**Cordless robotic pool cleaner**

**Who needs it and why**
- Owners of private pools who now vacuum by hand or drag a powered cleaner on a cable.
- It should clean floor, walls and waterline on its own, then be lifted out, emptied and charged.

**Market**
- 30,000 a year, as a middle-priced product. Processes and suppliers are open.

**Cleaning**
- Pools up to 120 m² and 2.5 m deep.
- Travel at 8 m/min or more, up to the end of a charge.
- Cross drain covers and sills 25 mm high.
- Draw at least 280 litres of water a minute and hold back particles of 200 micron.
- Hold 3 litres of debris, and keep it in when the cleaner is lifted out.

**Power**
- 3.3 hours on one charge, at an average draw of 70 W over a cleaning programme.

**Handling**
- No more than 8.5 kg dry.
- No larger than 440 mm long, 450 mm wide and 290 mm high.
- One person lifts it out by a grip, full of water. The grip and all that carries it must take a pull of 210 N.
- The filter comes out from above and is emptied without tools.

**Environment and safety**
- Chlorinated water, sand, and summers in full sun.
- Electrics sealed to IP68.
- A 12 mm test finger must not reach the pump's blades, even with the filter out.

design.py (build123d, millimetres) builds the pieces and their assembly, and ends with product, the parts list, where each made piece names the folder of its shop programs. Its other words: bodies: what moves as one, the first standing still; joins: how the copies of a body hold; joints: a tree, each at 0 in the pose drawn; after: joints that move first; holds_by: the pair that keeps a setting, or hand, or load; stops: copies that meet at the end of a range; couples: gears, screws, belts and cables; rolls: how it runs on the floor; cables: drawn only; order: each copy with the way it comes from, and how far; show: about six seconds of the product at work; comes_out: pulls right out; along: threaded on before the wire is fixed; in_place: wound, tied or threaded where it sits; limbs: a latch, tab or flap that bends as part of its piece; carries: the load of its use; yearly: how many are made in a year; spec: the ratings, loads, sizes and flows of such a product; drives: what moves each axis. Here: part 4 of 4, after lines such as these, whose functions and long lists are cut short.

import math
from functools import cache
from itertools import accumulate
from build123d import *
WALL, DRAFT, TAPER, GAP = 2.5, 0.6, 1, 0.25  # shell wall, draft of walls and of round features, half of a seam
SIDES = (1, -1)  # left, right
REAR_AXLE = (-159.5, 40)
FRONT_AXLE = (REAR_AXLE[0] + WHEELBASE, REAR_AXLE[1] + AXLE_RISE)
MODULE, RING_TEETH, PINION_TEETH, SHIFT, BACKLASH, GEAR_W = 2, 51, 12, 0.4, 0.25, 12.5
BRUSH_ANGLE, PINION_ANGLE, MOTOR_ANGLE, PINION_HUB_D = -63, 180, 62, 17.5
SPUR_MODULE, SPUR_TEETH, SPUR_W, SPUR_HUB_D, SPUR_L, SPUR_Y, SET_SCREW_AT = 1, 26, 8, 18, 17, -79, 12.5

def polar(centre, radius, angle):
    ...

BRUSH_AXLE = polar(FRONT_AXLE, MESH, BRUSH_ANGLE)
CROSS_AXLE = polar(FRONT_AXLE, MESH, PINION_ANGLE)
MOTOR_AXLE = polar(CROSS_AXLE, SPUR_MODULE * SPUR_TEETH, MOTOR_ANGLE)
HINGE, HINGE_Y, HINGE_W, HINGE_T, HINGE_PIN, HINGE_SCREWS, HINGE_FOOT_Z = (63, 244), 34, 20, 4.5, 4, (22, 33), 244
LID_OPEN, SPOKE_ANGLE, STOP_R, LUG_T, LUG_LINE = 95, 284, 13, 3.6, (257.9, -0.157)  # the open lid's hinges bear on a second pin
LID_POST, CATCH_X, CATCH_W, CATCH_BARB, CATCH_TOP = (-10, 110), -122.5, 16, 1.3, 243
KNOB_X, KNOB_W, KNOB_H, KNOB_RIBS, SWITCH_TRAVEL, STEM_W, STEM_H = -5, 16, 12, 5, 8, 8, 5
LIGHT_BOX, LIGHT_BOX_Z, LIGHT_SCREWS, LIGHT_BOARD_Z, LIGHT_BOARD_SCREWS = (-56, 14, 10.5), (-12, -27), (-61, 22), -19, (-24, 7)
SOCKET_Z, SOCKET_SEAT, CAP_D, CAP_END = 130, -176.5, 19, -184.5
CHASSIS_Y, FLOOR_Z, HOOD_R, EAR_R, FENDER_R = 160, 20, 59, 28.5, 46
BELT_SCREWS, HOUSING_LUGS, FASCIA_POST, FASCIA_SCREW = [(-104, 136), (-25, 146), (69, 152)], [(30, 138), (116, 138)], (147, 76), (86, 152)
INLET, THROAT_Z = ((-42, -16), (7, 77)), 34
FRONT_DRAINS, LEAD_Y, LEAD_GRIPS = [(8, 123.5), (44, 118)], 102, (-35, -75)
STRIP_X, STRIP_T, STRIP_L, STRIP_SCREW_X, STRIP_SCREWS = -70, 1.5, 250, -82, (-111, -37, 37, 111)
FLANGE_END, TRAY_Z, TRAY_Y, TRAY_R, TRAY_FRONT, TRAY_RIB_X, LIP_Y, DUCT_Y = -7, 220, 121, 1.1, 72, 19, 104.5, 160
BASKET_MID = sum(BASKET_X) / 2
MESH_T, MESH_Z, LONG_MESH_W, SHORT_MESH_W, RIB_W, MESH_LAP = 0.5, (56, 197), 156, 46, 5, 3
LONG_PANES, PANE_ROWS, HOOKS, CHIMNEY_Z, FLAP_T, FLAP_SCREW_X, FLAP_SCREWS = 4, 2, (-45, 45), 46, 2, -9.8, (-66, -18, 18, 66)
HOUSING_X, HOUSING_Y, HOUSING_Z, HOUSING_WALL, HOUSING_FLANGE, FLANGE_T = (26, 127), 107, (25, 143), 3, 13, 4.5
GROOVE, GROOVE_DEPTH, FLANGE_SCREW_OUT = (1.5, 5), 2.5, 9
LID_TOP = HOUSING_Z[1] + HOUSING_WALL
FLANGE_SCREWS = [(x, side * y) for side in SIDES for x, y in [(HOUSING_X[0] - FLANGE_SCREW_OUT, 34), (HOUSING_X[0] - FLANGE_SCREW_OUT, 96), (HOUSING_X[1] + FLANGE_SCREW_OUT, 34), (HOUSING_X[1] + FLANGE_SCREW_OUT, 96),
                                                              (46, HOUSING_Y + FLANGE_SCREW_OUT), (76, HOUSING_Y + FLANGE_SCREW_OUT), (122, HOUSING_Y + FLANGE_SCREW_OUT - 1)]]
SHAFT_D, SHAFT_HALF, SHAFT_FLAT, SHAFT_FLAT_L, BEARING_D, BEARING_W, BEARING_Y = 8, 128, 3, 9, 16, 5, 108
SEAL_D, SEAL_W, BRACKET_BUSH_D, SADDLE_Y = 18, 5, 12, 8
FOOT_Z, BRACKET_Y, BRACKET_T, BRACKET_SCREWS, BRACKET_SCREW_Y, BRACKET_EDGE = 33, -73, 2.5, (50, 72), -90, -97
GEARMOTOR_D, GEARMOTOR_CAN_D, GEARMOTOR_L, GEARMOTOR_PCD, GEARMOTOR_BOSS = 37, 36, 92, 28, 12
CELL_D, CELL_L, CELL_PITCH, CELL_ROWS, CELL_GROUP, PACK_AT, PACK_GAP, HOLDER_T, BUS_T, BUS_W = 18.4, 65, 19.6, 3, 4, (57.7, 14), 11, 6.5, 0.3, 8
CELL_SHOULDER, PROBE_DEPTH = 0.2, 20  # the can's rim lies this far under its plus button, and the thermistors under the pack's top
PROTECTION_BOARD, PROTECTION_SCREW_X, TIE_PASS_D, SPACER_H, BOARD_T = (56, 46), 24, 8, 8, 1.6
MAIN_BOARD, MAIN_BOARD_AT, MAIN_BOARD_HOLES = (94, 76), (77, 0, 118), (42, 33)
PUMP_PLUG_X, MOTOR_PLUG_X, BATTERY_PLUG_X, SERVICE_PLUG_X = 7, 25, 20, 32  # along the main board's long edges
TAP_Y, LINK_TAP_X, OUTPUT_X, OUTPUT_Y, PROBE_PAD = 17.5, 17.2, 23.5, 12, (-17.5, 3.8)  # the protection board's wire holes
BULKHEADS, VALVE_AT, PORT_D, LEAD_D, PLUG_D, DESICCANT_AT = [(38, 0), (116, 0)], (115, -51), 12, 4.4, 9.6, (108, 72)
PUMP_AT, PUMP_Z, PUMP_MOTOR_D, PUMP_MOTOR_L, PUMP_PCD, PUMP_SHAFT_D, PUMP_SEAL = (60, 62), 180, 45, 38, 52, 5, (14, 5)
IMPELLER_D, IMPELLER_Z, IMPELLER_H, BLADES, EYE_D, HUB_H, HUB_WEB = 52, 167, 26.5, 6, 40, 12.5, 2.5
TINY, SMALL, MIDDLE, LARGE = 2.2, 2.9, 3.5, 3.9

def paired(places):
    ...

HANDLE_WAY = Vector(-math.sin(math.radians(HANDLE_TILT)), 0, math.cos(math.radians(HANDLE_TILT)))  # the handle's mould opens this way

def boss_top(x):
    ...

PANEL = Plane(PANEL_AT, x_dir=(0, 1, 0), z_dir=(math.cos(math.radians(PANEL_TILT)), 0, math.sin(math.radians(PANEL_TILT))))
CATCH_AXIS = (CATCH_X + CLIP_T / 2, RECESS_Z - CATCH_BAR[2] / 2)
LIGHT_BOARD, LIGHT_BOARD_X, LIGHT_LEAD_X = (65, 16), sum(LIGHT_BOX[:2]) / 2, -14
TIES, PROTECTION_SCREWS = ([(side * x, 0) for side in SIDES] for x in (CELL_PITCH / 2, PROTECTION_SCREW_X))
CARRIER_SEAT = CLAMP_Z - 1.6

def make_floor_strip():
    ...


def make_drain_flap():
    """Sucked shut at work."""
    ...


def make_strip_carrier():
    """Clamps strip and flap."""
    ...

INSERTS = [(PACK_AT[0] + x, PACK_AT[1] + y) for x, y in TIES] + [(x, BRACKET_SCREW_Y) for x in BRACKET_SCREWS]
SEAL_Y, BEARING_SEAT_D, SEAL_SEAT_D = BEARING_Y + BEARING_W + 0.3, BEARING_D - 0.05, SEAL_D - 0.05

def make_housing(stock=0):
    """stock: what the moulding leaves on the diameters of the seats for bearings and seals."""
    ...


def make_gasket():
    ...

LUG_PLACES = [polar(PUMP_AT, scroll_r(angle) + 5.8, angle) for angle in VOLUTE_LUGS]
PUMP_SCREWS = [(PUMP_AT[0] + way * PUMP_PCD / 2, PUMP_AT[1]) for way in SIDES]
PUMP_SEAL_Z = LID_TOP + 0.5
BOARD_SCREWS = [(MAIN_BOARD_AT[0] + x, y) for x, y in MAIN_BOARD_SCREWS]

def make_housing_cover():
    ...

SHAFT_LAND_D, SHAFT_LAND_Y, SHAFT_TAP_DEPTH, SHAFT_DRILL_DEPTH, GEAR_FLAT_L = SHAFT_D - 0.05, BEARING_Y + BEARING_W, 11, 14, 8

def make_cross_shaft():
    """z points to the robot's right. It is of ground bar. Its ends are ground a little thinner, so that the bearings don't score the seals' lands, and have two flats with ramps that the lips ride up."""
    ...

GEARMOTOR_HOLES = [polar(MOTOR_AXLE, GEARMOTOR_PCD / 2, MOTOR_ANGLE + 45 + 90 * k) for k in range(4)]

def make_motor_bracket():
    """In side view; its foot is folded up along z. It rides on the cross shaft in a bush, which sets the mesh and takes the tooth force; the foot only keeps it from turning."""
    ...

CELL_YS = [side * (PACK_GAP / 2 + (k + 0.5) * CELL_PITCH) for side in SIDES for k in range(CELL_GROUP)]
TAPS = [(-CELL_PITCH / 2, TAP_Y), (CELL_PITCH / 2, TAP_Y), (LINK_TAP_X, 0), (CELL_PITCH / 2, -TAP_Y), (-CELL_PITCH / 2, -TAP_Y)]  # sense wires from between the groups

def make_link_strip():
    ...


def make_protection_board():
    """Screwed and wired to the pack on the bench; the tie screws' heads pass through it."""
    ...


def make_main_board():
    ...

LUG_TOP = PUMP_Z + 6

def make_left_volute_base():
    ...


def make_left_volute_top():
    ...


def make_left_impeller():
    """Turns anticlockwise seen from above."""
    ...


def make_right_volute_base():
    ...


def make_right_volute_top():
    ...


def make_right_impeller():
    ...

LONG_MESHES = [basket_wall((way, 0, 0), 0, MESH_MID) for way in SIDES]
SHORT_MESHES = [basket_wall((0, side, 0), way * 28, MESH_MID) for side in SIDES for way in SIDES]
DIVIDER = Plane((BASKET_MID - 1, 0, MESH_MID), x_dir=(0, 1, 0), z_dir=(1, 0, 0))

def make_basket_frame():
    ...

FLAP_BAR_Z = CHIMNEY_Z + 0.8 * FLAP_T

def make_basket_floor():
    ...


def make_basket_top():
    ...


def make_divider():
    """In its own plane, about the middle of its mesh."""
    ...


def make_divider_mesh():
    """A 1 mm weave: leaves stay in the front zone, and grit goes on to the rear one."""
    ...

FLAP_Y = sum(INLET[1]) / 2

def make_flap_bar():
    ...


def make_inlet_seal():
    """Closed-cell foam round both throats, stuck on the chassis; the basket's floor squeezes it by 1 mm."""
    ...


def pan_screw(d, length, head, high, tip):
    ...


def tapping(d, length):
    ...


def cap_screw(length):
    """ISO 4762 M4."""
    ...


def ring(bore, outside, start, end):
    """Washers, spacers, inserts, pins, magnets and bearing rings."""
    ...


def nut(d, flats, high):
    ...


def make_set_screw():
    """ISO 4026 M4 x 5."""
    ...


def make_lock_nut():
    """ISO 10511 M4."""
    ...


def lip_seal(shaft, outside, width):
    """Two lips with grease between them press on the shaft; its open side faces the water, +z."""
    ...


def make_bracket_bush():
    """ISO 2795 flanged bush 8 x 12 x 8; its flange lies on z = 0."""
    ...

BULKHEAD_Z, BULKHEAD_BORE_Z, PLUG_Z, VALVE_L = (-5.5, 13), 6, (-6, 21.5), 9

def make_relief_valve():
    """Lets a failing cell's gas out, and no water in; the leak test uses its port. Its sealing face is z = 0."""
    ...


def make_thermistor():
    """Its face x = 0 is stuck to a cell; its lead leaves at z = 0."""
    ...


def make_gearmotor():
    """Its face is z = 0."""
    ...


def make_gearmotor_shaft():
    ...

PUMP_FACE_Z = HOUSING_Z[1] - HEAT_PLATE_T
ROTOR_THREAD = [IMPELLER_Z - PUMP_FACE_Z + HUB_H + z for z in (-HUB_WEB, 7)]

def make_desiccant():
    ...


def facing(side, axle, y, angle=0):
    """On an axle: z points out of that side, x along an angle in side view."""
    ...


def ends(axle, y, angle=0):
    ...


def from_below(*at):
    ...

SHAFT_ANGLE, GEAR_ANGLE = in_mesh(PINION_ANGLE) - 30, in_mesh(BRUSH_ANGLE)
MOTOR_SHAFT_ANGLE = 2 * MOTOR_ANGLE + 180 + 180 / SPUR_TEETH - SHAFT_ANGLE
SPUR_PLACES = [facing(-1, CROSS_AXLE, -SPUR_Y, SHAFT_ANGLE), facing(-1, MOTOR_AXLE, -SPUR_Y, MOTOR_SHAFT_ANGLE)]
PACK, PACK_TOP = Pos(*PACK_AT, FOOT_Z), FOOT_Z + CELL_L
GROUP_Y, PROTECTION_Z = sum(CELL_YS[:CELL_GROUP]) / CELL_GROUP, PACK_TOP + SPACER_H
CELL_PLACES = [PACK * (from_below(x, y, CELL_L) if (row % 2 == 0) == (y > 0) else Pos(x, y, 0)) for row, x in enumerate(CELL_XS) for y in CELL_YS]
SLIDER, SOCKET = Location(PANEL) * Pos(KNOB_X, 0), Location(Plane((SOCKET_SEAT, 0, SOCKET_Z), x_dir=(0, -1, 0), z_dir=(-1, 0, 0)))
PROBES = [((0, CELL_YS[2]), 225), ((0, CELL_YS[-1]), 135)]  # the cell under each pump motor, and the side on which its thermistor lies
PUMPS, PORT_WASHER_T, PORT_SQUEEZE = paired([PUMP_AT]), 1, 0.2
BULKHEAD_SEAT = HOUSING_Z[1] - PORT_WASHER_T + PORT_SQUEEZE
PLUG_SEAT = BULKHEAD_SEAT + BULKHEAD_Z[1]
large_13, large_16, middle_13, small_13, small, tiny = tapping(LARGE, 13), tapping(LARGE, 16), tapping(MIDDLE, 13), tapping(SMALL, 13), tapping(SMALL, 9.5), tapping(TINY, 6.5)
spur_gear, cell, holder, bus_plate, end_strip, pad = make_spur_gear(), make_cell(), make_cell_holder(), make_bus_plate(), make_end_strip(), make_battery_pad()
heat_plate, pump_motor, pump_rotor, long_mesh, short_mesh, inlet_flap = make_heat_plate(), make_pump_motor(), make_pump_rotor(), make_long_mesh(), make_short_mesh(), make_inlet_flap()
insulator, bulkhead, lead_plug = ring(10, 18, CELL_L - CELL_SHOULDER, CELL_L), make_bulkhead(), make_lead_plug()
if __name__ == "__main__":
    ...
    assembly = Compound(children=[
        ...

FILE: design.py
        Pos() * make_floor_strip(),  # Floor strip-1
        Pos(0, 0, FLOOR_Z - STRIP_T) * make_drain_flap(),  # Drain flap-1
        Pos(sum(INLET[0]) / 2, 0, FLOOR_Z + WALL) * make_inlet_seal(),  # Inlet seal-1
        Pos() * make_strip_carrier(),  # Strip carrier-1
        *[from_below(STRIP_SCREW_X, y, CARRIER_SEAT) * small for y in STRIP_SCREWS],  # Carrier screw

        Pos() * make_housing(),  # Motor housing-1
        Pos() * make_housing_cover(),  # Housing cover-1
        Pos(0, 0, HOUSING_Z[1] - GROOVE_DEPTH) * make_gasket(),  # Housing gasket-1
        *[Pos(*at, LID_TOP) * middle_13 for at in FLANGE_SCREWS],  # Flange screw
        *[Pos(x, y, boss_top(x) + WALL) * large_13 for x, y in paired(HOUSING_LUGS)],  # Housing screw
        *[Pos(*at, FOOT_Z) * ring(4, 5, -6, 0) for at in INSERTS],  # Insert
        facing(-1, (0, 0), -BRACKET_Y) * make_motor_bracket(),  # Motor bracket-1
        facing(-1, CROSS_AXLE, BRACKET_T - BRACKET_Y) * make_bracket_bush(),  # Bracket bush-1
        *[Pos(x, BRACKET_SCREW_Y, FOOT_Z + BRACKET_T) * pan_screw(4, 8, 8, 3.1, 0.45) for x in BRACKET_SCREWS],  # Bracket screw
        facing(-1, MOTOR_AXLE, -BRACKET_Y, MOTOR_ANGLE) * make_gearmotor(),  # Gearmotor-1
        facing(-1, MOTOR_AXLE, -BRACKET_Y, MOTOR_SHAFT_ANGLE) * make_gearmotor_shaft(),  # Gearmotor shaft-1
        *[facing(-1, at, BRACKET_T - BRACKET_Y) * pan_screw(3, 8, 5.6, 2.4, 0.35) for at in GEARMOTOR_HOLES],  # Gearmotor screw
        facing(-1, CROSS_AXLE, 0, SHAFT_ANGLE) * make_cross_shaft(),  # Cross shaft-1
        *[place * spur_gear for place in SPUR_PLACES],  # Spur gear
        *[place * Pos(SHAFT_FLAT + 5, 0, SET_SCREW_AT) * Rot(0, 90, 0) * make_set_screw() for place in SPUR_PLACES],  # Set screw
        *[place * ring(SHAFT_D, 10.6, 0, BEARING_W) for place in ends(CROSS_AXLE, BEARING_Y)],  # Bearing inner ring
        *[place * ring(10.7, BEARING_D, 0, BEARING_W) for place in ends(CROSS_AXLE, BEARING_Y)],  # Bearing outer ring
        *[place * lip_seal(SHAFT_D, SEAL_D, SEAL_W) for place in ends(CROSS_AXLE, SEAL_Y)],  # Shaft seal

        *[place * cell for place in CELL_PLACES],  # Cell
        *[place * insulator for place in CELL_PLACES],  # Cell insulator
        *[PACK * Pos(*polar(at, CELL_D / 2, angle), CELL_L - PROBE_DEPTH) * Rot(0, 0, angle) * make_thermistor() for at, angle in PROBES],  # Thermistor
        *[PACK * place * holder for place in (Pos(), Pos(0, 0, CELL_L) * Rot(0, 180, 0))],  # Cell holder
        *[PACK * Pos(x, side * GROUP_Y, z) * bus_plate for x, z in ((-CELL_PITCH / 2, -BUS_T), (CELL_PITCH / 2, CELL_L)) for side in SIDES],  # Bus plate
        PACK * Pos(CELL_PITCH, 0, -BUS_T) * make_link_strip(),  # Link strip-1
        *[PACK * Pos(-CELL_PITCH, side * GROUP_Y, CELL_L) * end_strip for side in SIDES],  # End strip
        *[PACK * Pos(0, side * GROUP_Y, HOUSING_Z[0] + HOUSING_WALL - FOOT_Z) * pad for side in SIDES],  # Battery pad
        *[PACK * Pos(*at, CELL_L) * ring(3.2, 6, 0, SPACER_H) for at in PROTECTION_SCREWS],  # Board spacer
        Pos(*PACK_AT, PROTECTION_Z) * make_protection_board(),  # Protection board-1
        *[Pos(*PACK_AT, PROTECTION_Z) * Pos(*at, BOARD_T) * tapping(SMALL, 16) for at in PROTECTION_SCREWS],  # Protection board screw
        *[PACK * Pos(*at, CELL_L) * cap_screw(70) for at in TIES],  # Tie screw
        Pos(*MAIN_BOARD_AT) * make_main_board(),  # Main board-1
        *[from_below(*at, MAIN_BOARD_AT[2]) * small for at in BOARD_SCREWS],  # Main board screw
        Pos(*BULKHEADS[0], BULKHEAD_SEAT) * bulkhead,  # Charging bulkhead-1
        Pos(*BULKHEADS[1], BULKHEAD_SEAT) * bulkhead,  # Light bulkhead-1
        Pos(*BULKHEADS[0], PLUG_SEAT) * lead_plug,  # Charging plug-1
        Pos(*BULKHEADS[1], PLUG_SEAT) * lead_plug,  # Light plug-1
        Pos(*VALVE_AT, LID_TOP + PORT_WASHER_T - PORT_SQUEEZE) * make_relief_valve(),  # Relief valve-1
        *[Pos(*at, z - PORT_SQUEEZE / 2) * ring(PORT_D, 16, 0, PORT_WASHER_T) for at, z in zip([*BULKHEADS, VALVE_AT], (BULKHEAD_SEAT, BULKHEAD_SEAT, LID_TOP))],  # Port washer
        *[place * nut(PORT_D, 15, 3) for place in [*(Pos(*at, LID_TOP) for at in BULKHEADS), from_below(*VALVE_AT, HOUSING_Z[1])]],  # Port nut
        Pos(*DESICCANT_AT, HOUSING_Z[1]) * make_desiccant(),  # Desiccant-1

        *[Pos(*at, PUMP_FACE_Z) * Rot(0, 0, turn) * heat_plate for at, turn in zip(PUMPS, (0, 180))],  # Heat plate
        *[Pos(*at, PUMP_FACE_Z) * pump_motor for at in PUMPS],  # Pump motor
        *[Pos(*at, PUMP_FACE_Z) * pump_rotor for at in PUMPS],  # Pump rotor
        *[from_below(*at, PUMP_FACE_Z - 3) * middle_13 for at in paired(PUMP_SCREWS)],  # Pump motor screw
        *[Pos(*at, PUMP_SEAL_Z) * lip_seal(PUMP_SHAFT_D, *PUMP_SEAL) for at in PUMPS],  # Pump seal
        Pos() * make_left_volute_base(),  # Left volute base-1
        Pos() * make_right_volute_base(),  # Right volute base-1
        Pos() * make_left_volute_top(),  # Left volute top-1
        Pos() * make_right_volute_top(),  # Right volute top-1
        Pos(*PUMPS[0], IMPELLER_Z) * make_left_impeller(),  # Left impeller-1
        Pos(*PUMPS[1], IMPELLER_Z) * make_right_impeller(),  # Right impeller-1
        *[Pos(*at, IMPELLER_Z + HUB_H) * make_lock_nut() for at in PUMPS],  # Impeller nut
        *[Pos(*at, LUG_TOP) * tapping(MIDDLE, 38) for at in paired(LUG_PLACES)],  # Volute screw

        Pos() * make_basket_frame(),  # Basket frame-1
        Pos() * make_basket_floor(),  # Basket floor-1
        Pos() * make_basket_top(),  # Basket top-1
        Location(DIVIDER) * make_divider(),  # Basket divider-1
        *[Location(plane) * Pos(0, 0, -MESH_T) * long_mesh for plane in LONG_MESHES],  # Long mesh
        Location(DIVIDER) * Pos(0, 0, -MESH_T) * make_divider_mesh(),  # Divider mesh-1
        *[Location(plane) * Pos(0, 0, -MESH_T) * short_mesh for plane in SHORT_MESHES],  # Short mesh
        *[Pos(0, side * FLAP_Y, CHIMNEY_Z - 0.1 * FLAP_T) * inlet_flap for side in SIDES],  # Inlet flap
        Pos(FLAP_SCREW_X, 0, FLAP_BAR_Z) * make_flap_bar(),  # Flap bar-1
        *[Pos(FLAP_SCREW_X, y, FLAP_BAR_Z + WALL) * small_13 for y in FLAP_SCREWS],  # Flap screw
    ])


# ---------------------------------------------------------------- the product

UP, DOWN, FORE, AFT, LEFT, RIGHT = [0, 0, 1], [0, 0, -1], [1, 0, 0], [-1, 0, 0], [0, 1, 0], [0, -1, 0]
BEHIND_PANEL, UNDER_HANDLE = list(-PANEL.z_dir), list(-HANDLE_WAY)
WHITE, BLUE, GREY, DARK, IVORY = "#f3f5f4 plastic", "#6b819f plastic", "#b4b4b2 plastic", "#3a3d42 plastic", "#e6e2d6 plastic"
MADE = {
    ("ABS", WHITE): ["Chassis", "Strip carrier", "Magnet carrier"],
    ("ABS", GREY): ["Roller adapter"],
    ("ASA", WHITE): ["Belt frame", "Top frame", "Left side frame", "Right side frame", "Fascia", "Front cover", "Lid"],
    ("ASA", BLUE): ["Left side panel", "Right side panel", "Rear panel", "Side cover"],
    ("PC-ABS", WHITE): ["Handle", "Handle cap"],
    ("PC-ABS V0", DARK): ["Motor housing", "Housing cover", "Cell holder"],
    ("ABS", "#a5a7a5 plastic"): ["Left volute base", "Right volute base", "Left volute top", "Right volute top"],
    ("PC", "#c9cbcf plastic"): ["Panel window"],
    ("PC", "clear"): ["Light box"],
    ("acetal (POM)", GREY): ["Drive wheel", "Rear wheel", "Wheel disc", "Brush gear", "Brush stub"],
    ("acetal (POM)", "#27404f plastic"): ["Switch slider"],
    ("acetal (POM)", WHITE): ["Lid hinge"],
    ("PBT-GF30", IVORY): ["Drive pinion"],
    ("HDPE", IVORY): ["Bush", "Wheel bush"],
    ("PP-GF30", DARK): ["Left impeller", "Right impeller"],
    ("PP", WHITE): ["Basket frame", "Basket floor", "Basket top", "Basket divider", "Flap bar"],
    ("PVC", GREY): ["Front tube", "Rear tube"],
    ("TPU", GREY): ["Track"],
    ("TPE", GREY): ["Floor strip"],
    ("silicone", "#9c9c9a plastic"): ["Front brush", "Rear brush", "Inlet flap", "Housing gasket"],
    ("silicone", GREY): ["Socket cap", "Lead grommet"],
    ("rubber EPDM", GREY): ["Drain flap"],
    ("foam", "#c2c1be plastic"): ["Foam ring", "Float", "Battery pad", "Slider pad", "Inlet seal", "Clip cover"],
    ("fabric", "#e9ebe8 plastic"): ["Long mesh", "Short mesh", "Divider mesh"],
    ("aluminium 5052-H32", "aluminium"): ["Heat plate"],
    ("stainless steel 316", "stainless steel"): ["Cross shaft"],
    ("sintered steel", "blackened steel"): ["Spur gear"],
    ("galvanised steel DX51D", "zinc steel"): ["Motor bracket"],
    ("steel DC01", "nickel"): ["Bus plate", "Link strip", "End strip"],
    ("FR4", "green"): ["Main board", "Light board", "Protection board"],
}
STANDARD = {
    "TAPPING 3.9x13": ["Frame screw", "Housing screw"], "TAPPING 3.9x16": ["Post screw", "Handle screw", "Root screw", "Wheel screw", "Roller screw"], "TAPPING 3.9x22": ["Fascia screw"],
    "TAPPING 3.5x13": ["Deck screw", "Flange screw", "Pump motor screw"], "TAPPING 3.5x38": ["Volute screw"],
    "TAPPING 2.9x16": ["Protection board screw"], "TAPPING 2.9x13": ["Hinge screw", "Flap screw"],
    "TAPPING 2.9x9.5": ["Cover screw", "Carrier screw", "Main board screw"], "TAPPING 2.2x6.5": ["Slider screw", "Light board screw", "Light box screw"],
    "ISO7045 M4x12": ["Pinion screw"], "ISO7045 M4x8": ["Bracket screw"], "ISO7045 M3x8": ["Gearmotor screw"], "ISO4762 M4x70": ["Tie screw"], "ISO4026 M4x5": ["Set screw"],
    "ISO10511 M4": ["Impeller nut"], "BEARING 688": ["Bearing inner ring", "Bearing outer ring"],
}
GEARMOTOR, PUMP_MOTOR = "brushless gear motor 24 V 15 W, 37 mm, 130 rpm, with Hall sensors", "brushless pump motor 24 V 40 W, 45 mm, 2200 rpm, with ball bearings"


def thread(male, d, pitch, start, end):
    return {"male": male, "d": d, "pitch": pitch, "from": list(start), "to": list(end)}


PORT_NUT = {"bought": "lock nut M12 x 1.5", "material": "PA6", "finish": DARK, "grams": 0.5, "threads": [thread(False, 12, 1.5, (0, 0, 0), (0, 0, 3))]}
BULKHEAD = {"material": "PA6-GF30", "finish": DARK, "grams": 5, "threads": [thread(True, PORT_D, 1.5, (0, 0, 0), (0, 0, BULKHEAD_Z[1])), thread(False, 8, 1, (0, 0, BULKHEAD_Z[1]), (0, 0, BULKHEAD_BORE_Z))]}
LEAD_PLUG = {"material": "PA6", "finish": DARK, "grams": 4, "threads": [thread(True, 8, 1, (0, 0, 0), (0, 0, PLUG_Z[0]))]}
PIECES = {name: {"folder": name.lower().replace(" ", "_"), "material": material, "finish": finish} for (material, finish), names in MADE.items() for name in names}
PIECES |= {name: {"bought": size, "material": "stainless steel 316", "finish": "stainless steel"} for size, names in STANDARD.items() for name in names}
PIECES |= {
    "Insert": {"bought": "INSERT M4x6"}, "Magnet": {"bought": "MAGNET 6x3"}, "Port nut": PORT_NUT, "Socket nut": PORT_NUT,
    "Charging bulkhead": {"bought": "rear-mounted M8 socket IP68, two poles 4 A, M12 x 1.5 body, with flat pigtail and XH plug", **BULKHEAD},
    "Light bulkhead": {"bought": "rear-mounted M8 socket IP68, six poles, M12 x 1.5 body, with flat pigtail and PH plug", **BULKHEAD},
    "Charging plug": {"bought": "moulded M8 plug IP68, two poles 4 A, on the charging lead", **LEAD_PLUG},
    "Light plug": {"bought": "moulded M8 plug IP68, six poles, on the light lead", **LEAD_PLUG},
    "Relief valve": {"bought": "one-way pressure relief valve IP68, M12 x 1.5, opens at 0.15 bar", "material": "PA6", "finish": DARK, "grams": 3, "threads": [thread(True, PORT_D, 1.5, (0, 0, 0), (0, 0, -VALVE_L))]},
    "Bracket bush": {"bought": "flanged bush ISO 2795 8 x 12 x 8, oil-filled", "material": "sintered bronze", "finish": "bronze", "grams": 4},
    "Cell insulator": {"bought": "self-adhesive fish-paper ring 18 x 10 x 0.2", "material": "card", "finish": "#4f7f6a paint", "grams": 0.04},
    "Thermistor": {"bought": "NTC thermistor probe 10k, on a two-core lead", "finish": DARK, "grams": 0.3},
    "Hinge pin": {"bought": "knurled pin 4 x 30", "material": "stainless steel 316", "finish": "stainless steel", "grams": 3},
    "Cell": {"bought": "lithium-ion cell 18650, 3.6 V, 2750 mAh, nickel-plated steel can in a shrink sleeve", "material": "steel DC01", "finish": "nickel", "grams": 47},
    "Gearmotor": {"bought": GEARMOTOR, "finish": "zinc steel", "grams": 400, "threads": [thread(False, 3, 0.5, (*at, 0), (*at, -7)) for at in (polar((0, 0), GEARMOTOR_PCD / 2, 45 + 90 * k) for k in range(4))]},
    "Gearmotor shaft": {"bought": GEARMOTOR, "finish": "steel", "grams": 20},
    "Pump motor": {"bought": PUMP_MOTOR, "finish": "black paint", "grams": 220},
    "Pump rotor": {"bought": PUMP_MOTOR, "material": "stainless steel 316", "finish": "stainless steel", "grams": 80, "threads": [thread(True, 4, 0.7, (0, 0, ROTOR_THREAD[0]), (0, 0, ROTOR_THREAD[1]))]},
    "Shaft seal": {"bought": "double-lip radial seal 8 x 18 x 5, greased, stainless spring", "material": "rubber NBR", "finish": "black rubber", "grams": 1.5},
    "Pump seal": {"bought": "double-lip radial seal 5 x 14 x 5, greased, stainless spring", "material": "rubber NBR", "finish": "black rubber", "grams": 1.2},
    "Port washer": {"bought": "sealing washer 12 x 16 x 1", "material": "rubber EPDM", "finish": "black rubber", "grams": 0.1},
    "Board spacer": {"bought": "nylon spacer 3.2 x 6 x 8", "material": "PA6", "finish": WHITE, "grams": 0.2},
    "Charging socket": {"bought": "two-pole keyed charging socket IP68, M12 x 1.5, 30 V 5 A, with moulded-on lead", "material": "PA6", "finish": DARK, "grams": 8, "threads": [thread(True, 12, 1.5, (0, 0, 0), (0, 0, -14))]},
    "Potting": {"bought": "clear polyurethane potting compound", "material": "rubber", "finish": "clear", "grams": 7},
    "Desiccant": {"bought": "silica gel sachet 5 g, self-adhesive", "finish": WHITE, "grams": 5},
}
PIECES["Cross shaft"]["threads"] = [thread(False, 4, 0.7, (0, 0, side * SHAFT_HALF), (0, 0, side * (SHAFT_HALF - SHAFT_TAP_DEPTH))) for side in SIDES]


def copies(name, first, last=None):
    """Copies 1 to first, or first to last."""
    return [f"{name}-{k}" for k in (range(first, last + 1) if last else range(1, first + 1))]


def put(names, way, travel, **more):
    return {"put": names.split(", ") if isinstance(names, str) else names, "from": list(way), "travel": travel, **more}


def from_both_sides(name, travel, first=1):
    return [put(f"{name}-{first}", LEFT, travel), put(f"{name}-{first + 1}", RIGHT, travel)]


def group(name, first, *steps):
    return {"group": name, "steps": [{"put": [first]}, *steps]}


def axle_joint(name, axle):
    return {"name": name, "type": "hinge", "on": "body", "moves": name, "at": [axle[0], 0, axle[1]], "axis": LEFT}


def lead(d, finish, *corners):
    """A cable along straight runs; it bends round each corner at 3.3 diameters."""
    points = [Vector(corner) for corner in corners]
    ways = [(b - a).normalized() for a, b in zip(points, points[1:])]
    through = [(points[0], ways[0])]
    for point, into, out in zip(points[1:], ways, ways[1:]):
        radius, half = 3.3 * d, math.radians(into.get_angle(out)) / 2
        reach, sag = radius * math.tan(half), radius * (1 / math.cos(half) - 1)
        through += [(point - into * reach, into), (point + (out - into).normalized() * sag, (into + out).normalized()), (point + out * reach, out)]
    return {"d": d, "finish": finish, "through": [["body", list(at), list(way)] for at, way in through + [(points[-1], ways[-1])]]}


def on_pack(x, y, z):
    return PACK_AT[0] + x, PACK_AT[1] + y, z


def plug(x, side):
    """The mouth of a socket on one of the main board's long edges."""
    return Vector(MAIN_BOARD_AT[0] + x, side * MAIN_BOARD[1] / 2, MAIN_BOARD_AT[2] + BOARD_T + 3)

def from_pack(finish, y, x, lane):
    """From the protection board along under the main board, through a service loop at the housing's right end, and into its plug."""
    low, high, side, far, end = MAIN_BOARD_AT[2] - 3.1, 132, 110 + lane, -100 - lane, plug(x, -1) + (0, 7, 0)
    return lead(2.2, finish, on_pack(OUTPUT_X, y, PROTECTION_Z + BOARD_T), on_pack(OUTPUT_X, y, low), (side, y - 6, low), (side, far, low), (55, far, low), (55, far, high), (end.X, far, end.Z), end)


def from_probe(at, angle, side):
    """From a thermistor up between the cells, and over the pack to the protection board."""
    start, gap, pad, z = polar(at, CELL_D / 2 + 0.75, angle), polar(at, CELL_PITCH / math.sqrt(2), angle), (PROBE_PAD[0], side * PROBE_PAD[1]), PACK_TOP - PROBE_DEPTH
    return lead(1, SLEEVE, *(on_pack(*place, height) for place, height in ((start, z), (start, z + 3), (gap, z + 10), (gap, PACK_TOP + 3.5), (pad, PACK_TOP + 3.5), (pad, PROTECTION_Z))))


def pigtail(at, way):
    """A flat loop from a bulkhead socket to the main board."""
    (x, y), z = at, BULKHEAD_SEAT + BULKHEAD_Z[0]
    return lead(1.2, SLEEVE, (x, y, z), (x, y, z - 4), (x, y + 16, z - 4), (x + way * 10, y + 16, z - 4), (x + way * 10, y - 16, z - 6), (x, y - 16, z - 6), (x, y, z - 6), (x, y, z - 11))


RED, BLACK, SLEEVE = "red rubber", "black rubber", "grey rubber"
LEAD_Z = FLOOR_Z + WALL + LEAD_D / 2 + 0.3
LAMP_LOOP_Z, PLUG_END = 192, PLUG_SEAT + PLUG_Z[1]
LAMP_END, LAMP_BEND = (PANEL.from_local_coords((LIGHT_LEAD_X, 0, z)) for z in (LIGHT_BOARD_Z - BOARD_T, -80.5))
CABLES = [
    # Pack to protection board: plus, minus and five sense wires
    *(lead(2.2, finish, on_pack(-CELL_PITCH, y, PACK_TOP + BUS_T), on_pack(-CELL_PITCH, y, PROTECTION_Z)) for finish, y in ((RED, -TAP_Y), (BLACK, TAP_Y))),
    *(lead(1, SLEEVE, on_pack(*TAPS[k], z), on_pack(*TAPS[k], PROTECTION_Z)) for k, z in ((1, PACK_TOP + BUS_T), (2, FOOT_Z), (3, PACK_TOP + BUS_T))),
    *(lead(1, SLEEVE, *(on_pack(x + 2.2, math.copysign(CELL_YS[0] + CELL_PITCH / 2, y), z) for z in (FOOT_Z, PROTECTION_Z + 6)), on_pack(x, y, PROTECTION_Z + 6), on_pack(x, y, PROTECTION_Z + BOARD_T)) for x, y in TAPS[::4]),
    *(from_probe(*probe, side) for probe, side in zip(PROBES, SIDES)),
    # Protection board to main board: plus and minus. They and the gear motor's lead are long enough to plug in with the cover standing beside the housing.
    from_pack(RED, -OUTPUT_Y, BATTERY_PLUG_X - 2, 0), from_pack(BLACK, OUTPUT_Y, BATTERY_PLUG_X + 2, 3),
    # Main board to the motors
    lead(4, BLACK, *((MOTOR_AXLE[0], y, MOTOR_AXLE[1]) for y in (BRACKET_Y + GEARMOTOR_L, 50)), (114, 102, 106), (42, 102, 106), (42, 102, 136), plug(MOTOR_PLUG_X, 1) + (0, 64, 0), plug(MOTOR_PLUG_X, 1)),
    *(lead(3, BLACK, *((x, side * y, 132) for x, y in (polar(PUMP_AT, PUMP_MOTOR_D / 2, 40), polar(PUMP_AT, 36, 40), (101.5, 72))), plug(PUMP_PLUG_X, side) + (0, side * 12, 0), plug(PUMP_PLUG_X, side)) for side in SIDES),
    # Main board to the bulkhead sockets; from their plugs in a loop to the light board, and round the basket to the charging socket
    *(pigtail(at, way) for at, way in zip(BULKHEADS, SIDES)),
    lead(LEAD_D, BLACK, (*BULKHEADS[1], PLUG_END), (*BULKHEADS[1], LAMP_LOOP_Z), (LAMP_BEND.X, LIGHT_LEAD_X, LAMP_LOOP_Z), LAMP_BEND, LAMP_END),
    lead(LEAD_D, BLACK, (*BULKHEADS[0], PLUG_END), (*BULKHEADS[0], 207), (24, 40, 207), (24, LEAD_Y, 207), (-6, LEAD_Y, 207), (-6, LEAD_Y, LEAD_Z), (-104, LEAD_Y, LEAD_Z), (-104, LEAD_Y, SOCKET_Z), (-124, 82, SOCKET_Z), (-124, 0, SOCKET_Z), (SOCKET_SEAT + 14, 0, SOCKET_Z)),
]


def cells(row, side):
    first = (2 * row + (side < 0)) * CELL_GROUP + 1
    return copies("Cell", first, first + CELL_GROUP - 1)


WELDS = {"Bus plate-1": cells(0, 1) + cells(1, 1), "Bus plate-2": cells(0, -1) + cells(1, -1), "Bus plate-3": cells(1, 1) + cells(2, 1), "Bus plate-4": cells(1, -1) + cells(2, -1),
         "Link strip-1": cells(2, 1) + cells(2, -1), "End strip-1": cells(0, 1), "End strip-2": cells(0, -1)}
INSULATORS = [[name for name, place in zip(copies("Cell insulator", 24), CELL_PLACES) if (place.position.Z == FOOT_Z) == upright] for upright in (False, True)]
BASKET = ["Basket frame-1", "Basket floor-1", "Basket top-1", "Basket divider-1", "Flap bar-1", "Divider mesh-1", *copies("Long mesh", 2), *copies("Short mesh", 4), *copies("Inlet flap", 2), *copies("Flap screw", 4)]
CATCH_BEND, HANGING = 7, [0.77, 0, 0.64]  # it hangs nose up, along the line from its centre of mass to the grip

product = {
    "name": "Cordless tracked pool cleaner",
    "yearly": 30000,
    "pieces": PIECES,
    "bodies": {
        "body": ["Chassis-1"],
        "traction": ["Gearmotor shaft-1", "Spur gear-2", "Set screw-2"],
        "cross shaft": ["Cross shaft-1", "Spur gear-1", "Set screw-1", *copies("Bearing inner ring", 2), *copies("Drive pinion", 2), *copies("Pinion screw", 2)],
        "left wheel": ["Drive wheel-1"],
        "right wheel": ["Drive wheel-2"],
        "front brush": ["Front tube-1", "Front brush-1", "Brush gear-1", "Brush stub-1", *copies("Roller adapter", 2), *copies("Roller screw", 2)],
        "rear roller": ["Rear tube-1", "Rear brush-1", *copies("Rear wheel", 2), *copies("Foam ring", 2), *copies("Roller adapter", 3, 4), *copies("Roller screw", 3, 4)],
        "left pump": ["Pump rotor-1", "Left impeller-1", "Impeller nut-1"],
        "right pump": ["Pump rotor-2", "Right impeller-1", "Impeller nut-2"],
        "lid": ["Lid-1", *copies("Lid hinge", 2), *copies("Hinge screw", 4)],
        "switch": ["Switch slider-1", "Slider pad-1", "Magnet carrier-1", "Magnet-1", "Slider screw-1"],
        "basket": BASKET,
    },
    "joins": [
        *([panel, "Belt frame-1", "snap"] for panel in ("Left side panel-1", "Right side panel-1", "Rear panel-1")),
        *([frame, other, "snap"] for frame in ("Left side frame-1", "Right side frame-1") for other in ("Top frame-1", "Belt frame-1")),
        *([cover, "Chassis-1", "snap"] for cover in copies("Side cover", 2)),
        *([closure, "Basket frame-1", "snap"] for closure in ("Basket floor-1", "Basket top-1")),  # both are opened by hand to empty it
        *([name, "Top frame-1", "press"] for name in copies("Hinge pin", 4)),
        *([name, "Chassis-1", "press"] for name in copies("Bush", 6)),
        *([name, "Motor housing-1", "press"] for name in copies("Bearing outer ring", 2) + copies("Shaft seal", 2)),
        *([name, "Housing cover-1", "press"] for name in copies("Pump seal", 2)),
        *([name, "Motor housing-1", "press"] for name in copies("Insert", 4)),  # knurled and sunk in hot
        ["Front brush-1", "Front tube-1", "press"], *([name, "Rear tube-1", "press"] for name in ["Rear brush-1", *copies("Foam ring", 2)]),  # stretched on
        ["Socket cap-1", "Charging socket-1", "press"],  # pulled off for charging
        *([name, "Cross shaft-1", "press"] for name in copies("Bearing inner ring", 2)), ["Bracket bush-1", "Motor bracket-1", "press"],
        *([paper, name, "glue"] for paper, name in zip(copies("Cell insulator", 24), copies("Cell", 24))), ["Thermistor-1", "Cell-11", "glue"], ["Thermistor-2", "Cell-16", "glue"],
        *([name, f"{end} tube-1", "glue"] for end, first in (("Front", 1), ("Rear", 3)) for name in copies("Roller adapter", first, first + 1)),  # solvent cement
        *([strip, name, "weld"] for strip, names in WELDS.items() for name in names),  # spot welds
        *([name, "Basket frame-1", "overmould"] for name in copies("Long mesh", 2) + copies("Short mesh", 4)), ["Divider mesh-1", "Basket divider-1", "overmould"],
        ["Panel window-1", "Fascia-1", "glue"], ["Desiccant-1", "Housing cover-1", "glue"], *([name, "Motor housing-1", "glue"] for name in copies("Battery pad", 2)),
        ["Magnet-1", "Magnet carrier-1", "glue"],  # epoxy, which also coats it against the water
        ["Potting-1", "Light box-1", "glue"],  # cast round the board and its lead
        ["Inlet seal-1", "Chassis-1", "glue"], *([name, "Belt frame-1", "glue"] for name in copies("Clip cover", 16)),  # self-adhesive
        ["Lead grommet-1", "Belt frame-1", "press"],
    ],
    "joints": [
        axle_joint("traction", MOTOR_AXLE), axle_joint("cross shaft", CROSS_AXLE), axle_joint("left wheel", FRONT_AXLE), axle_joint("right wheel", FRONT_AXLE),
        axle_joint("front brush", BRUSH_AXLE), axle_joint("rear roller", REAR_AXLE),
        {"name": "left pump", "type": "hinge", "on": "body", "moves": "left pump", "at": [*PUMPS[0], IMPELLER_Z], "axis": UP},
        {"name": "right pump", "type": "hinge", "on": "body", "moves": "right pump", "at": [*PUMPS[1], IMPELLER_Z], "axis": DOWN},
        {**axle_joint("lid", HINGE), "range": [0, LID_OPEN], "after": {"catch": CATCH_BEND}, "holds_by": "hand"},
        {"name": "switch", "type": "slide", "on": "body", "moves": "switch", "at": list(SLIDER.position), "axis": LEFT, "range": [0, SWITCH_TRAVEL], "holds_by": ["Slider pad-1", "Panel window-1"]},
        {"name": "basket", "type": "slide", "on": "body", "moves": "basket", "at": [BASKET_MID, 0, TRAY_Z], "axis": UP, "range": [0, 240], "comes_out": True, "holds_by": "hand", "after": {"catch": CATCH_BEND, "lid": LID_OPEN}},
    ],
    "limbs": [{"name": "catch", "of": "Lid-1", "box": [[CATCH_X - 2, -CATCH_W / 2 - 1, TRAY_Z - 9], [CATCH_X + 4, CATCH_W / 2 + 1, CATCH_TOP + 1]],
               "at": [CATCH_AXIS[0], 0, CATCH_AXIS[1]], "axis": RIGHT, "range": [0, CATCH_BEND]}],  # it twists its bar
    "stops": [{"joint": "lid", "at": 0, "between": ["Lid-1", "Top frame-1"]}, {"joint": "lid", "at": LID_OPEN, "between": ["Lid hinge-1", "Hinge pin-3"]},
              *({"joint": "switch", "at": at, "between": ["Switch slider-1", "Panel window-1"]} for at in (0, SWITCH_TRAVEL)), {"joint": "basket", "at": 0, "between": ["Basket frame-1", "Top frame-1"]}],
    "couples": [
        {"follows": "cross shaft", "drive": "traction", "ratio": -1, "between": ["Spur gear-1", "Spur gear-2"]},
        {"follows": "left wheel", "drive": "cross shaft", "ratio": PINION_TEETH / RING_TEETH, "between": ["Drive wheel-1", "Drive pinion-1"]},
        {"follows": "right wheel", "drive": "cross shaft", "ratio": PINION_TEETH / RING_TEETH, "between": ["Drive wheel-2", "Drive pinion-2"]},
        {"follows": "front brush", "drive": "right wheel", "ratio": RING_TEETH / PINION_TEETH, "between": ["Brush gear-1", "Drive wheel-2"]},
        {"follows": "rear roller", "drive": "left wheel", "between": ["Rear wheel-1", "Drive wheel-1"], "belt": "Track-1"},
        {"follows": "rear roller", "drive": "right wheel", "between": ["Rear wheel-2", "Drive wheel-2"], "belt": "Track-2"},
    ],
    # At 21.6 V the gear motor's 115 rpm give 11 m/min. At 1900 rpm each pump takes 33 W and lifts 160 l/min against 0.9 m.
    "drives": [{"joint": "traction", "by": ["Gearmotor-1", "Gearmotor shaft-1"], "rated": 1, "peak": 2.2, "speed": 690},
               *({"joint": joint, "by": [f"Pump motor-{k}", f"Pump rotor-{k}"], "rated": 0.17, "peak": 0.27, "speed": 11400} for k, joint in ((1, "left pump"), (2, "right pump")))],
    "rolls": {"along": FORE, "wheels": [["rear roller", "Foam ring-1", "Foam ring-2"]], "driven_by": "rear roller"},  # it runs on both tracks as well, and steers by unequal jets
    "carries": [{"on": ["Basket floor-1"], "newtons": 40}],
    # Electrics
    # Battery rail: 6 x 4 cells, 21.6 V, 11 Ah; 3.3 A on average, 4.4 A at full flow and 8 A at most, on 1 mm2 leads to J1 and its 8 A fuse.
    # The protection board (monitor, its own controller, 10 A fuse) opens the pack's minus; no data lead crosses that switch. Its two thermistors lie on the cells under the pump motors.
    # Charging: 25.2 V, 2.8 A from the rear socket through the rear bulkhead to J3; a diode keeps the socket's pins dead in the water.
    # Motor rail: the battery rail behind Q1. RUN stands at 3.27 V; the switch's magnet (through the light board's Hall sensor) or a pulled lead takes it low, which opens Q1 and so cuts all three drives.
    # Logic rail: 3.3 V, 0.6 A from the step-down converter U1, for controller, inertial unit, the switch's sensor and lamps; the light board's six cores pass the front bulkhead to J4.
    # Gear motor: 0.9 A, 2 A peak, from U6 with its shunt, which the controller wakes; three phases and its Hall sensors on the eight-core lead to J7. It has no brake.
    # Sensor rail: 5 V from the motor rail through the regulator U7, for the gear motor's Hall sensors, so that they draw nothing when the robot is off.
    # Pump motors: 1.9 A, 3 A peak each, from the sensorless drivers U4 and U5 on three-core leads to J5 and J6. The controller loads the motors' constants into both over I2C.
    # U4's DIR is low and U5's high: seen from above the left pump turns anticlockwise, the right one clockwise.
    "cables": CABLES,
    "order": [  # set screws and machine screws go in with thread lock; thread-forming screws lock in their plastic, and carry no drive torque
        group("drive", "Motor bracket-1", put("Bracket bush-1", RIGHT, 12), put("Gearmotor-1, Gearmotor shaft-1", LEFT, 30), put(copies("Gearmotor screw", 4), RIGHT, 12), put("Spur gear-2", RIGHT, 22),
              put("Set screw-2", SPUR_PLACES[1].x_axis.direction, 10)),
        group("pack", "Cell holder-1", put(INSULATORS[0], UP, 40), put(copies("Cell", 24), UP, 40), put(INSULATORS[1], UP, 10), put(copies("Thermistor", 2), UP, 40), put("Cell holder-2", UP, 40),
              put("Bus plate-1, Bus plate-2, Link strip-1", DOWN, 10), put("Bus plate-3, Bus plate-4, End strip-1, End strip-2", UP, 10),
              put(copies("Board spacer", 2), UP, 10), put("Protection board-1", UP, 10), put(copies("Protection board screw", 2), UP, 20)),
        group("pump deck", "Housing cover-1", put(copies("Pump seal", 2), UP, 15), put(copies("Port washer", 2), DOWN, 10), put("Charging bulkhead-1, Light bulkhead-1", DOWN, 20), put(copies("Port nut", 2), UP, 15),
              put("Port washer-3", UP, 10), put("Relief valve-1", UP, 20), put("Port nut-3", DOWN, 12), put(copies("Heat plate", 2), DOWN, 12),
              put("Pump motor-1, Pump rotor-1", DOWN, 50), put("Pump motor-2, Pump rotor-2", DOWN, 50), put(copies("Pump motor screw", 4), DOWN, 45), put("Desiccant-1", DOWN, 30), put("Main board-1", DOWN, 30),
              put(copies("Main board screw", 4), DOWN, 14)),
        group("motor unit", "Motor housing-1", put(copies("Insert", 4), UP, 120), put("Spur gear-1", UP, 100), put("@drive", UP, 120, path=[[0.6, 0, 1.8], [0, 0, 120]]), put("Cross shaft-1", LEFT, 260),
              put("Bearing inner ring-1, Bearing outer ring-1", LEFT, 25), put("Bearing inner ring-2, Bearing outer ring-2", RIGHT, 25), put("Set screw-1", SPUR_PLACES[0].x_axis.direction, 80),
              put(copies("Bracket screw", 2), UP, 120), *from_both_sides("Shaft seal", 20), put(copies("Battery pad", 2), UP, 120), put("@pack", UP, 120),
              put(copies("Tie screw", 2), UP, 120), put("Housing gasket-1", UP, 10), put("@pump deck", UP, 50), put(copies("Flange screw", 14), UP, 20)),
        group("upper frame", "Belt frame-1", put("Top frame-1", UP, 30), put(copies("Deck screw", 6), DOWN, 130),
              put(copies("Clip cover", 4), DOWN, 130, path=[[20, 0, 0], [0, 0, -130]]), put(copies("Clip cover", 5, 10), DOWN, 130, path=[[0, -20, 0], [0, 0, -130]]),
              put(copies("Clip cover", 11, 16), DOWN, 130, path=[[0, 20, 0], [0, 0, -130]])),
        group("lights", "Light box-1", put("Light board-1", BEHIND_PANEL, 15), put(copies("Light board screw", 2), BEHIND_PANEL, 15), {"put": ["Potting-1"], "in_place": "poured"}),
        group("magnet", "Magnet carrier-1", put("Magnet-1", BEHIND_PANEL, 8)),
        group("control strip", "Panel window-1", put("Switch slider-1", PANEL.z_dir, 12), put("Slider pad-1", BEHIND_PANEL, 12), put("@magnet", BEHIND_PANEL, 12), put("Slider screw-1", BEHIND_PANEL, 12),
              put("@lights", BEHIND_PANEL, 12), put(copies("Light box screw", 2), BEHIND_PANEL, 20)),
        group("handle", "Handle-1", put("Handle cap-1", UNDER_HANDLE, 50), put(copies("Handle screw", 4), UNDER_HANDLE, 60)),
        group("front", "Fascia-1", put("@control strip", DOWN, 70, path=[list(PANEL.z_dir * -4.4), [-10, 0, -70]]), put("@handle", HANDLE_WAY, 30), put(copies("Root screw", 4), UNDER_HANDLE, 50)),
        group("rear", "Rear panel-1", put("Charging socket-1", AFT, 20), put("Socket nut-1", FORE, 20), put("Socket cap-1", AFT, 12)),
        group("lid", "Lid-1", put(copies("Lid hinge", 2), DOWN, 20), put(copies("Hinge screw", 4), DOWN, 20)),
        group("front roller", "Front tube-1", put("Front brush-1", LEFT, 255), *from_both_sides("Roller adapter", 35)),
        group("rear roller", "Rear tube-1", put("Rear brush-1", LEFT, 270), *from_both_sides("Foam ring", 45), *from_both_sides("Roller adapter", 35, 3)),
        group("basket floor", "Basket floor-1", put(copies("Inlet flap", 2), UP, 10), put("Flap bar-1", UP, 10), put(copies("Flap screw", 4), UP, 15)),
        group("divider", "Basket divider-1", put("Divider mesh-1", AFT, 10)),
        group("basket", "Basket frame-1", put("Long mesh-1, Long mesh-2, Short mesh-1, Short mesh-2, Short mesh-3, Short mesh-4", UP, 190), put("@basket floor", DOWN, 30), put("@divider", UP, 200), put("Basket top-1", UP, 20)),
        {"put": ["Chassis-1"]},
        put("Floor strip-1, Drain flap-1", DOWN, 20), put("Strip carrier-1", DOWN, 20), put(copies("Carrier screw", 4), DOWN, 20),
        put("Inlet seal-1", UP, 170),
        *(step for first in (1, 3, 5) for step in from_both_sides("Bush", 60, first)),
        put("@motor unit", UP, 170), put(copies("Housing screw", 4), UP, 40),
        put("Left volute base-1, Right volute base-1", UP, 50), put("Left impeller-1, Right impeller-1", UP, 30), put(copies("Impeller nut", 2), UP, 25),
        put("Left volute top-1, Right volute top-1", UP, 30), put(copies("Volute screw", 8), UP, 60),
        put("@upper frame", UP, 130), put(copies("Frame screw", 6), UP, 150),
        put("@front", UP, 130), put(copies("Post screw", 2), UP, 30), put(copies("Fascia screw", 2), DOWN, 30), put("Light plug-1", UP, 20),
        put("Lead grommet-1", AFT, 60),  # over the charging lead, whose plug goes through the hole first
        put("@rear", AFT, 50), put("Charging plug-1", UP, 80, path=[[0, 0, 7], [-70, 0, 0], [0, 0, 110]]),  # by hand, through the basket's well
        put("Left side panel-1", LEFT, 110), put("Right side panel-1", RIGHT, 110), put("Left side frame-1", LEFT, 80), put("Right side frame-1", RIGHT, 80),
        put("@basket", UP, 240),
        put("@lid", UP, 50, path=[[CATCH_BARB + 0.1, 0, 0], [0, 0, 50]]), *from_both_sides("Hinge pin", 35), *from_both_sides("Hinge pin", 35, 3),
        put("Float-1", UP, 70), put("Front cover-1", UP, 90, path=[[0, 0, 3], list(HANDLE_WAY * 90)]), put(copies("Cover screw", 4), UP, 40),
        put("@front roller", DOWN, 80), put("Brush stub-1", LEFT, 70), put("Brush gear-1", RIGHT, 70), *from_both_sides("Roller screw", 80),
        put("@rear roller", DOWN, 90), *from_both_sides("Rear wheel", 40), *from_both_sides("Roller screw", 70, 3),
        *from_both_sides("Drive pinion", 70), *from_both_sides("Pinion screw", 70), *from_both_sides("Wheel bush", 40), *from_both_sides("Drive wheel", 40),
        *from_both_sides("Wheel disc", 50), *from_both_sides("Wheel screw", 60), *from_both_sides("Track", 40), *from_both_sides("Side cover", 80),
    ],
    "show": [{"light": True, "seconds": 0.4}, {"move": {"traction": -1530, "left pump": 3600, "right pump": 3600}, "seconds": 2.4, "steady": True},
             {"move": {"switch": SWITCH_TRAVEL}, "seconds": 0.3}, {"light": False, "seconds": 0.1},
             {"move": {"catch": CATCH_BEND}, "seconds": 0.2}, {"move": {"lid": LID_OPEN}, "seconds": 1.2}, {"move": {"basket": 200}, "seconds": 1.4}],
    "spec": {"size": [398, 405, 259], "grams": 7500, "volts": 21.6, "watts": 70, "ip": 68, "run_hours": 3.3,
             "loads": [{"on": "Handle-1", "newtons": 210, "way": HANGING}]},  # lifted out full of water
}
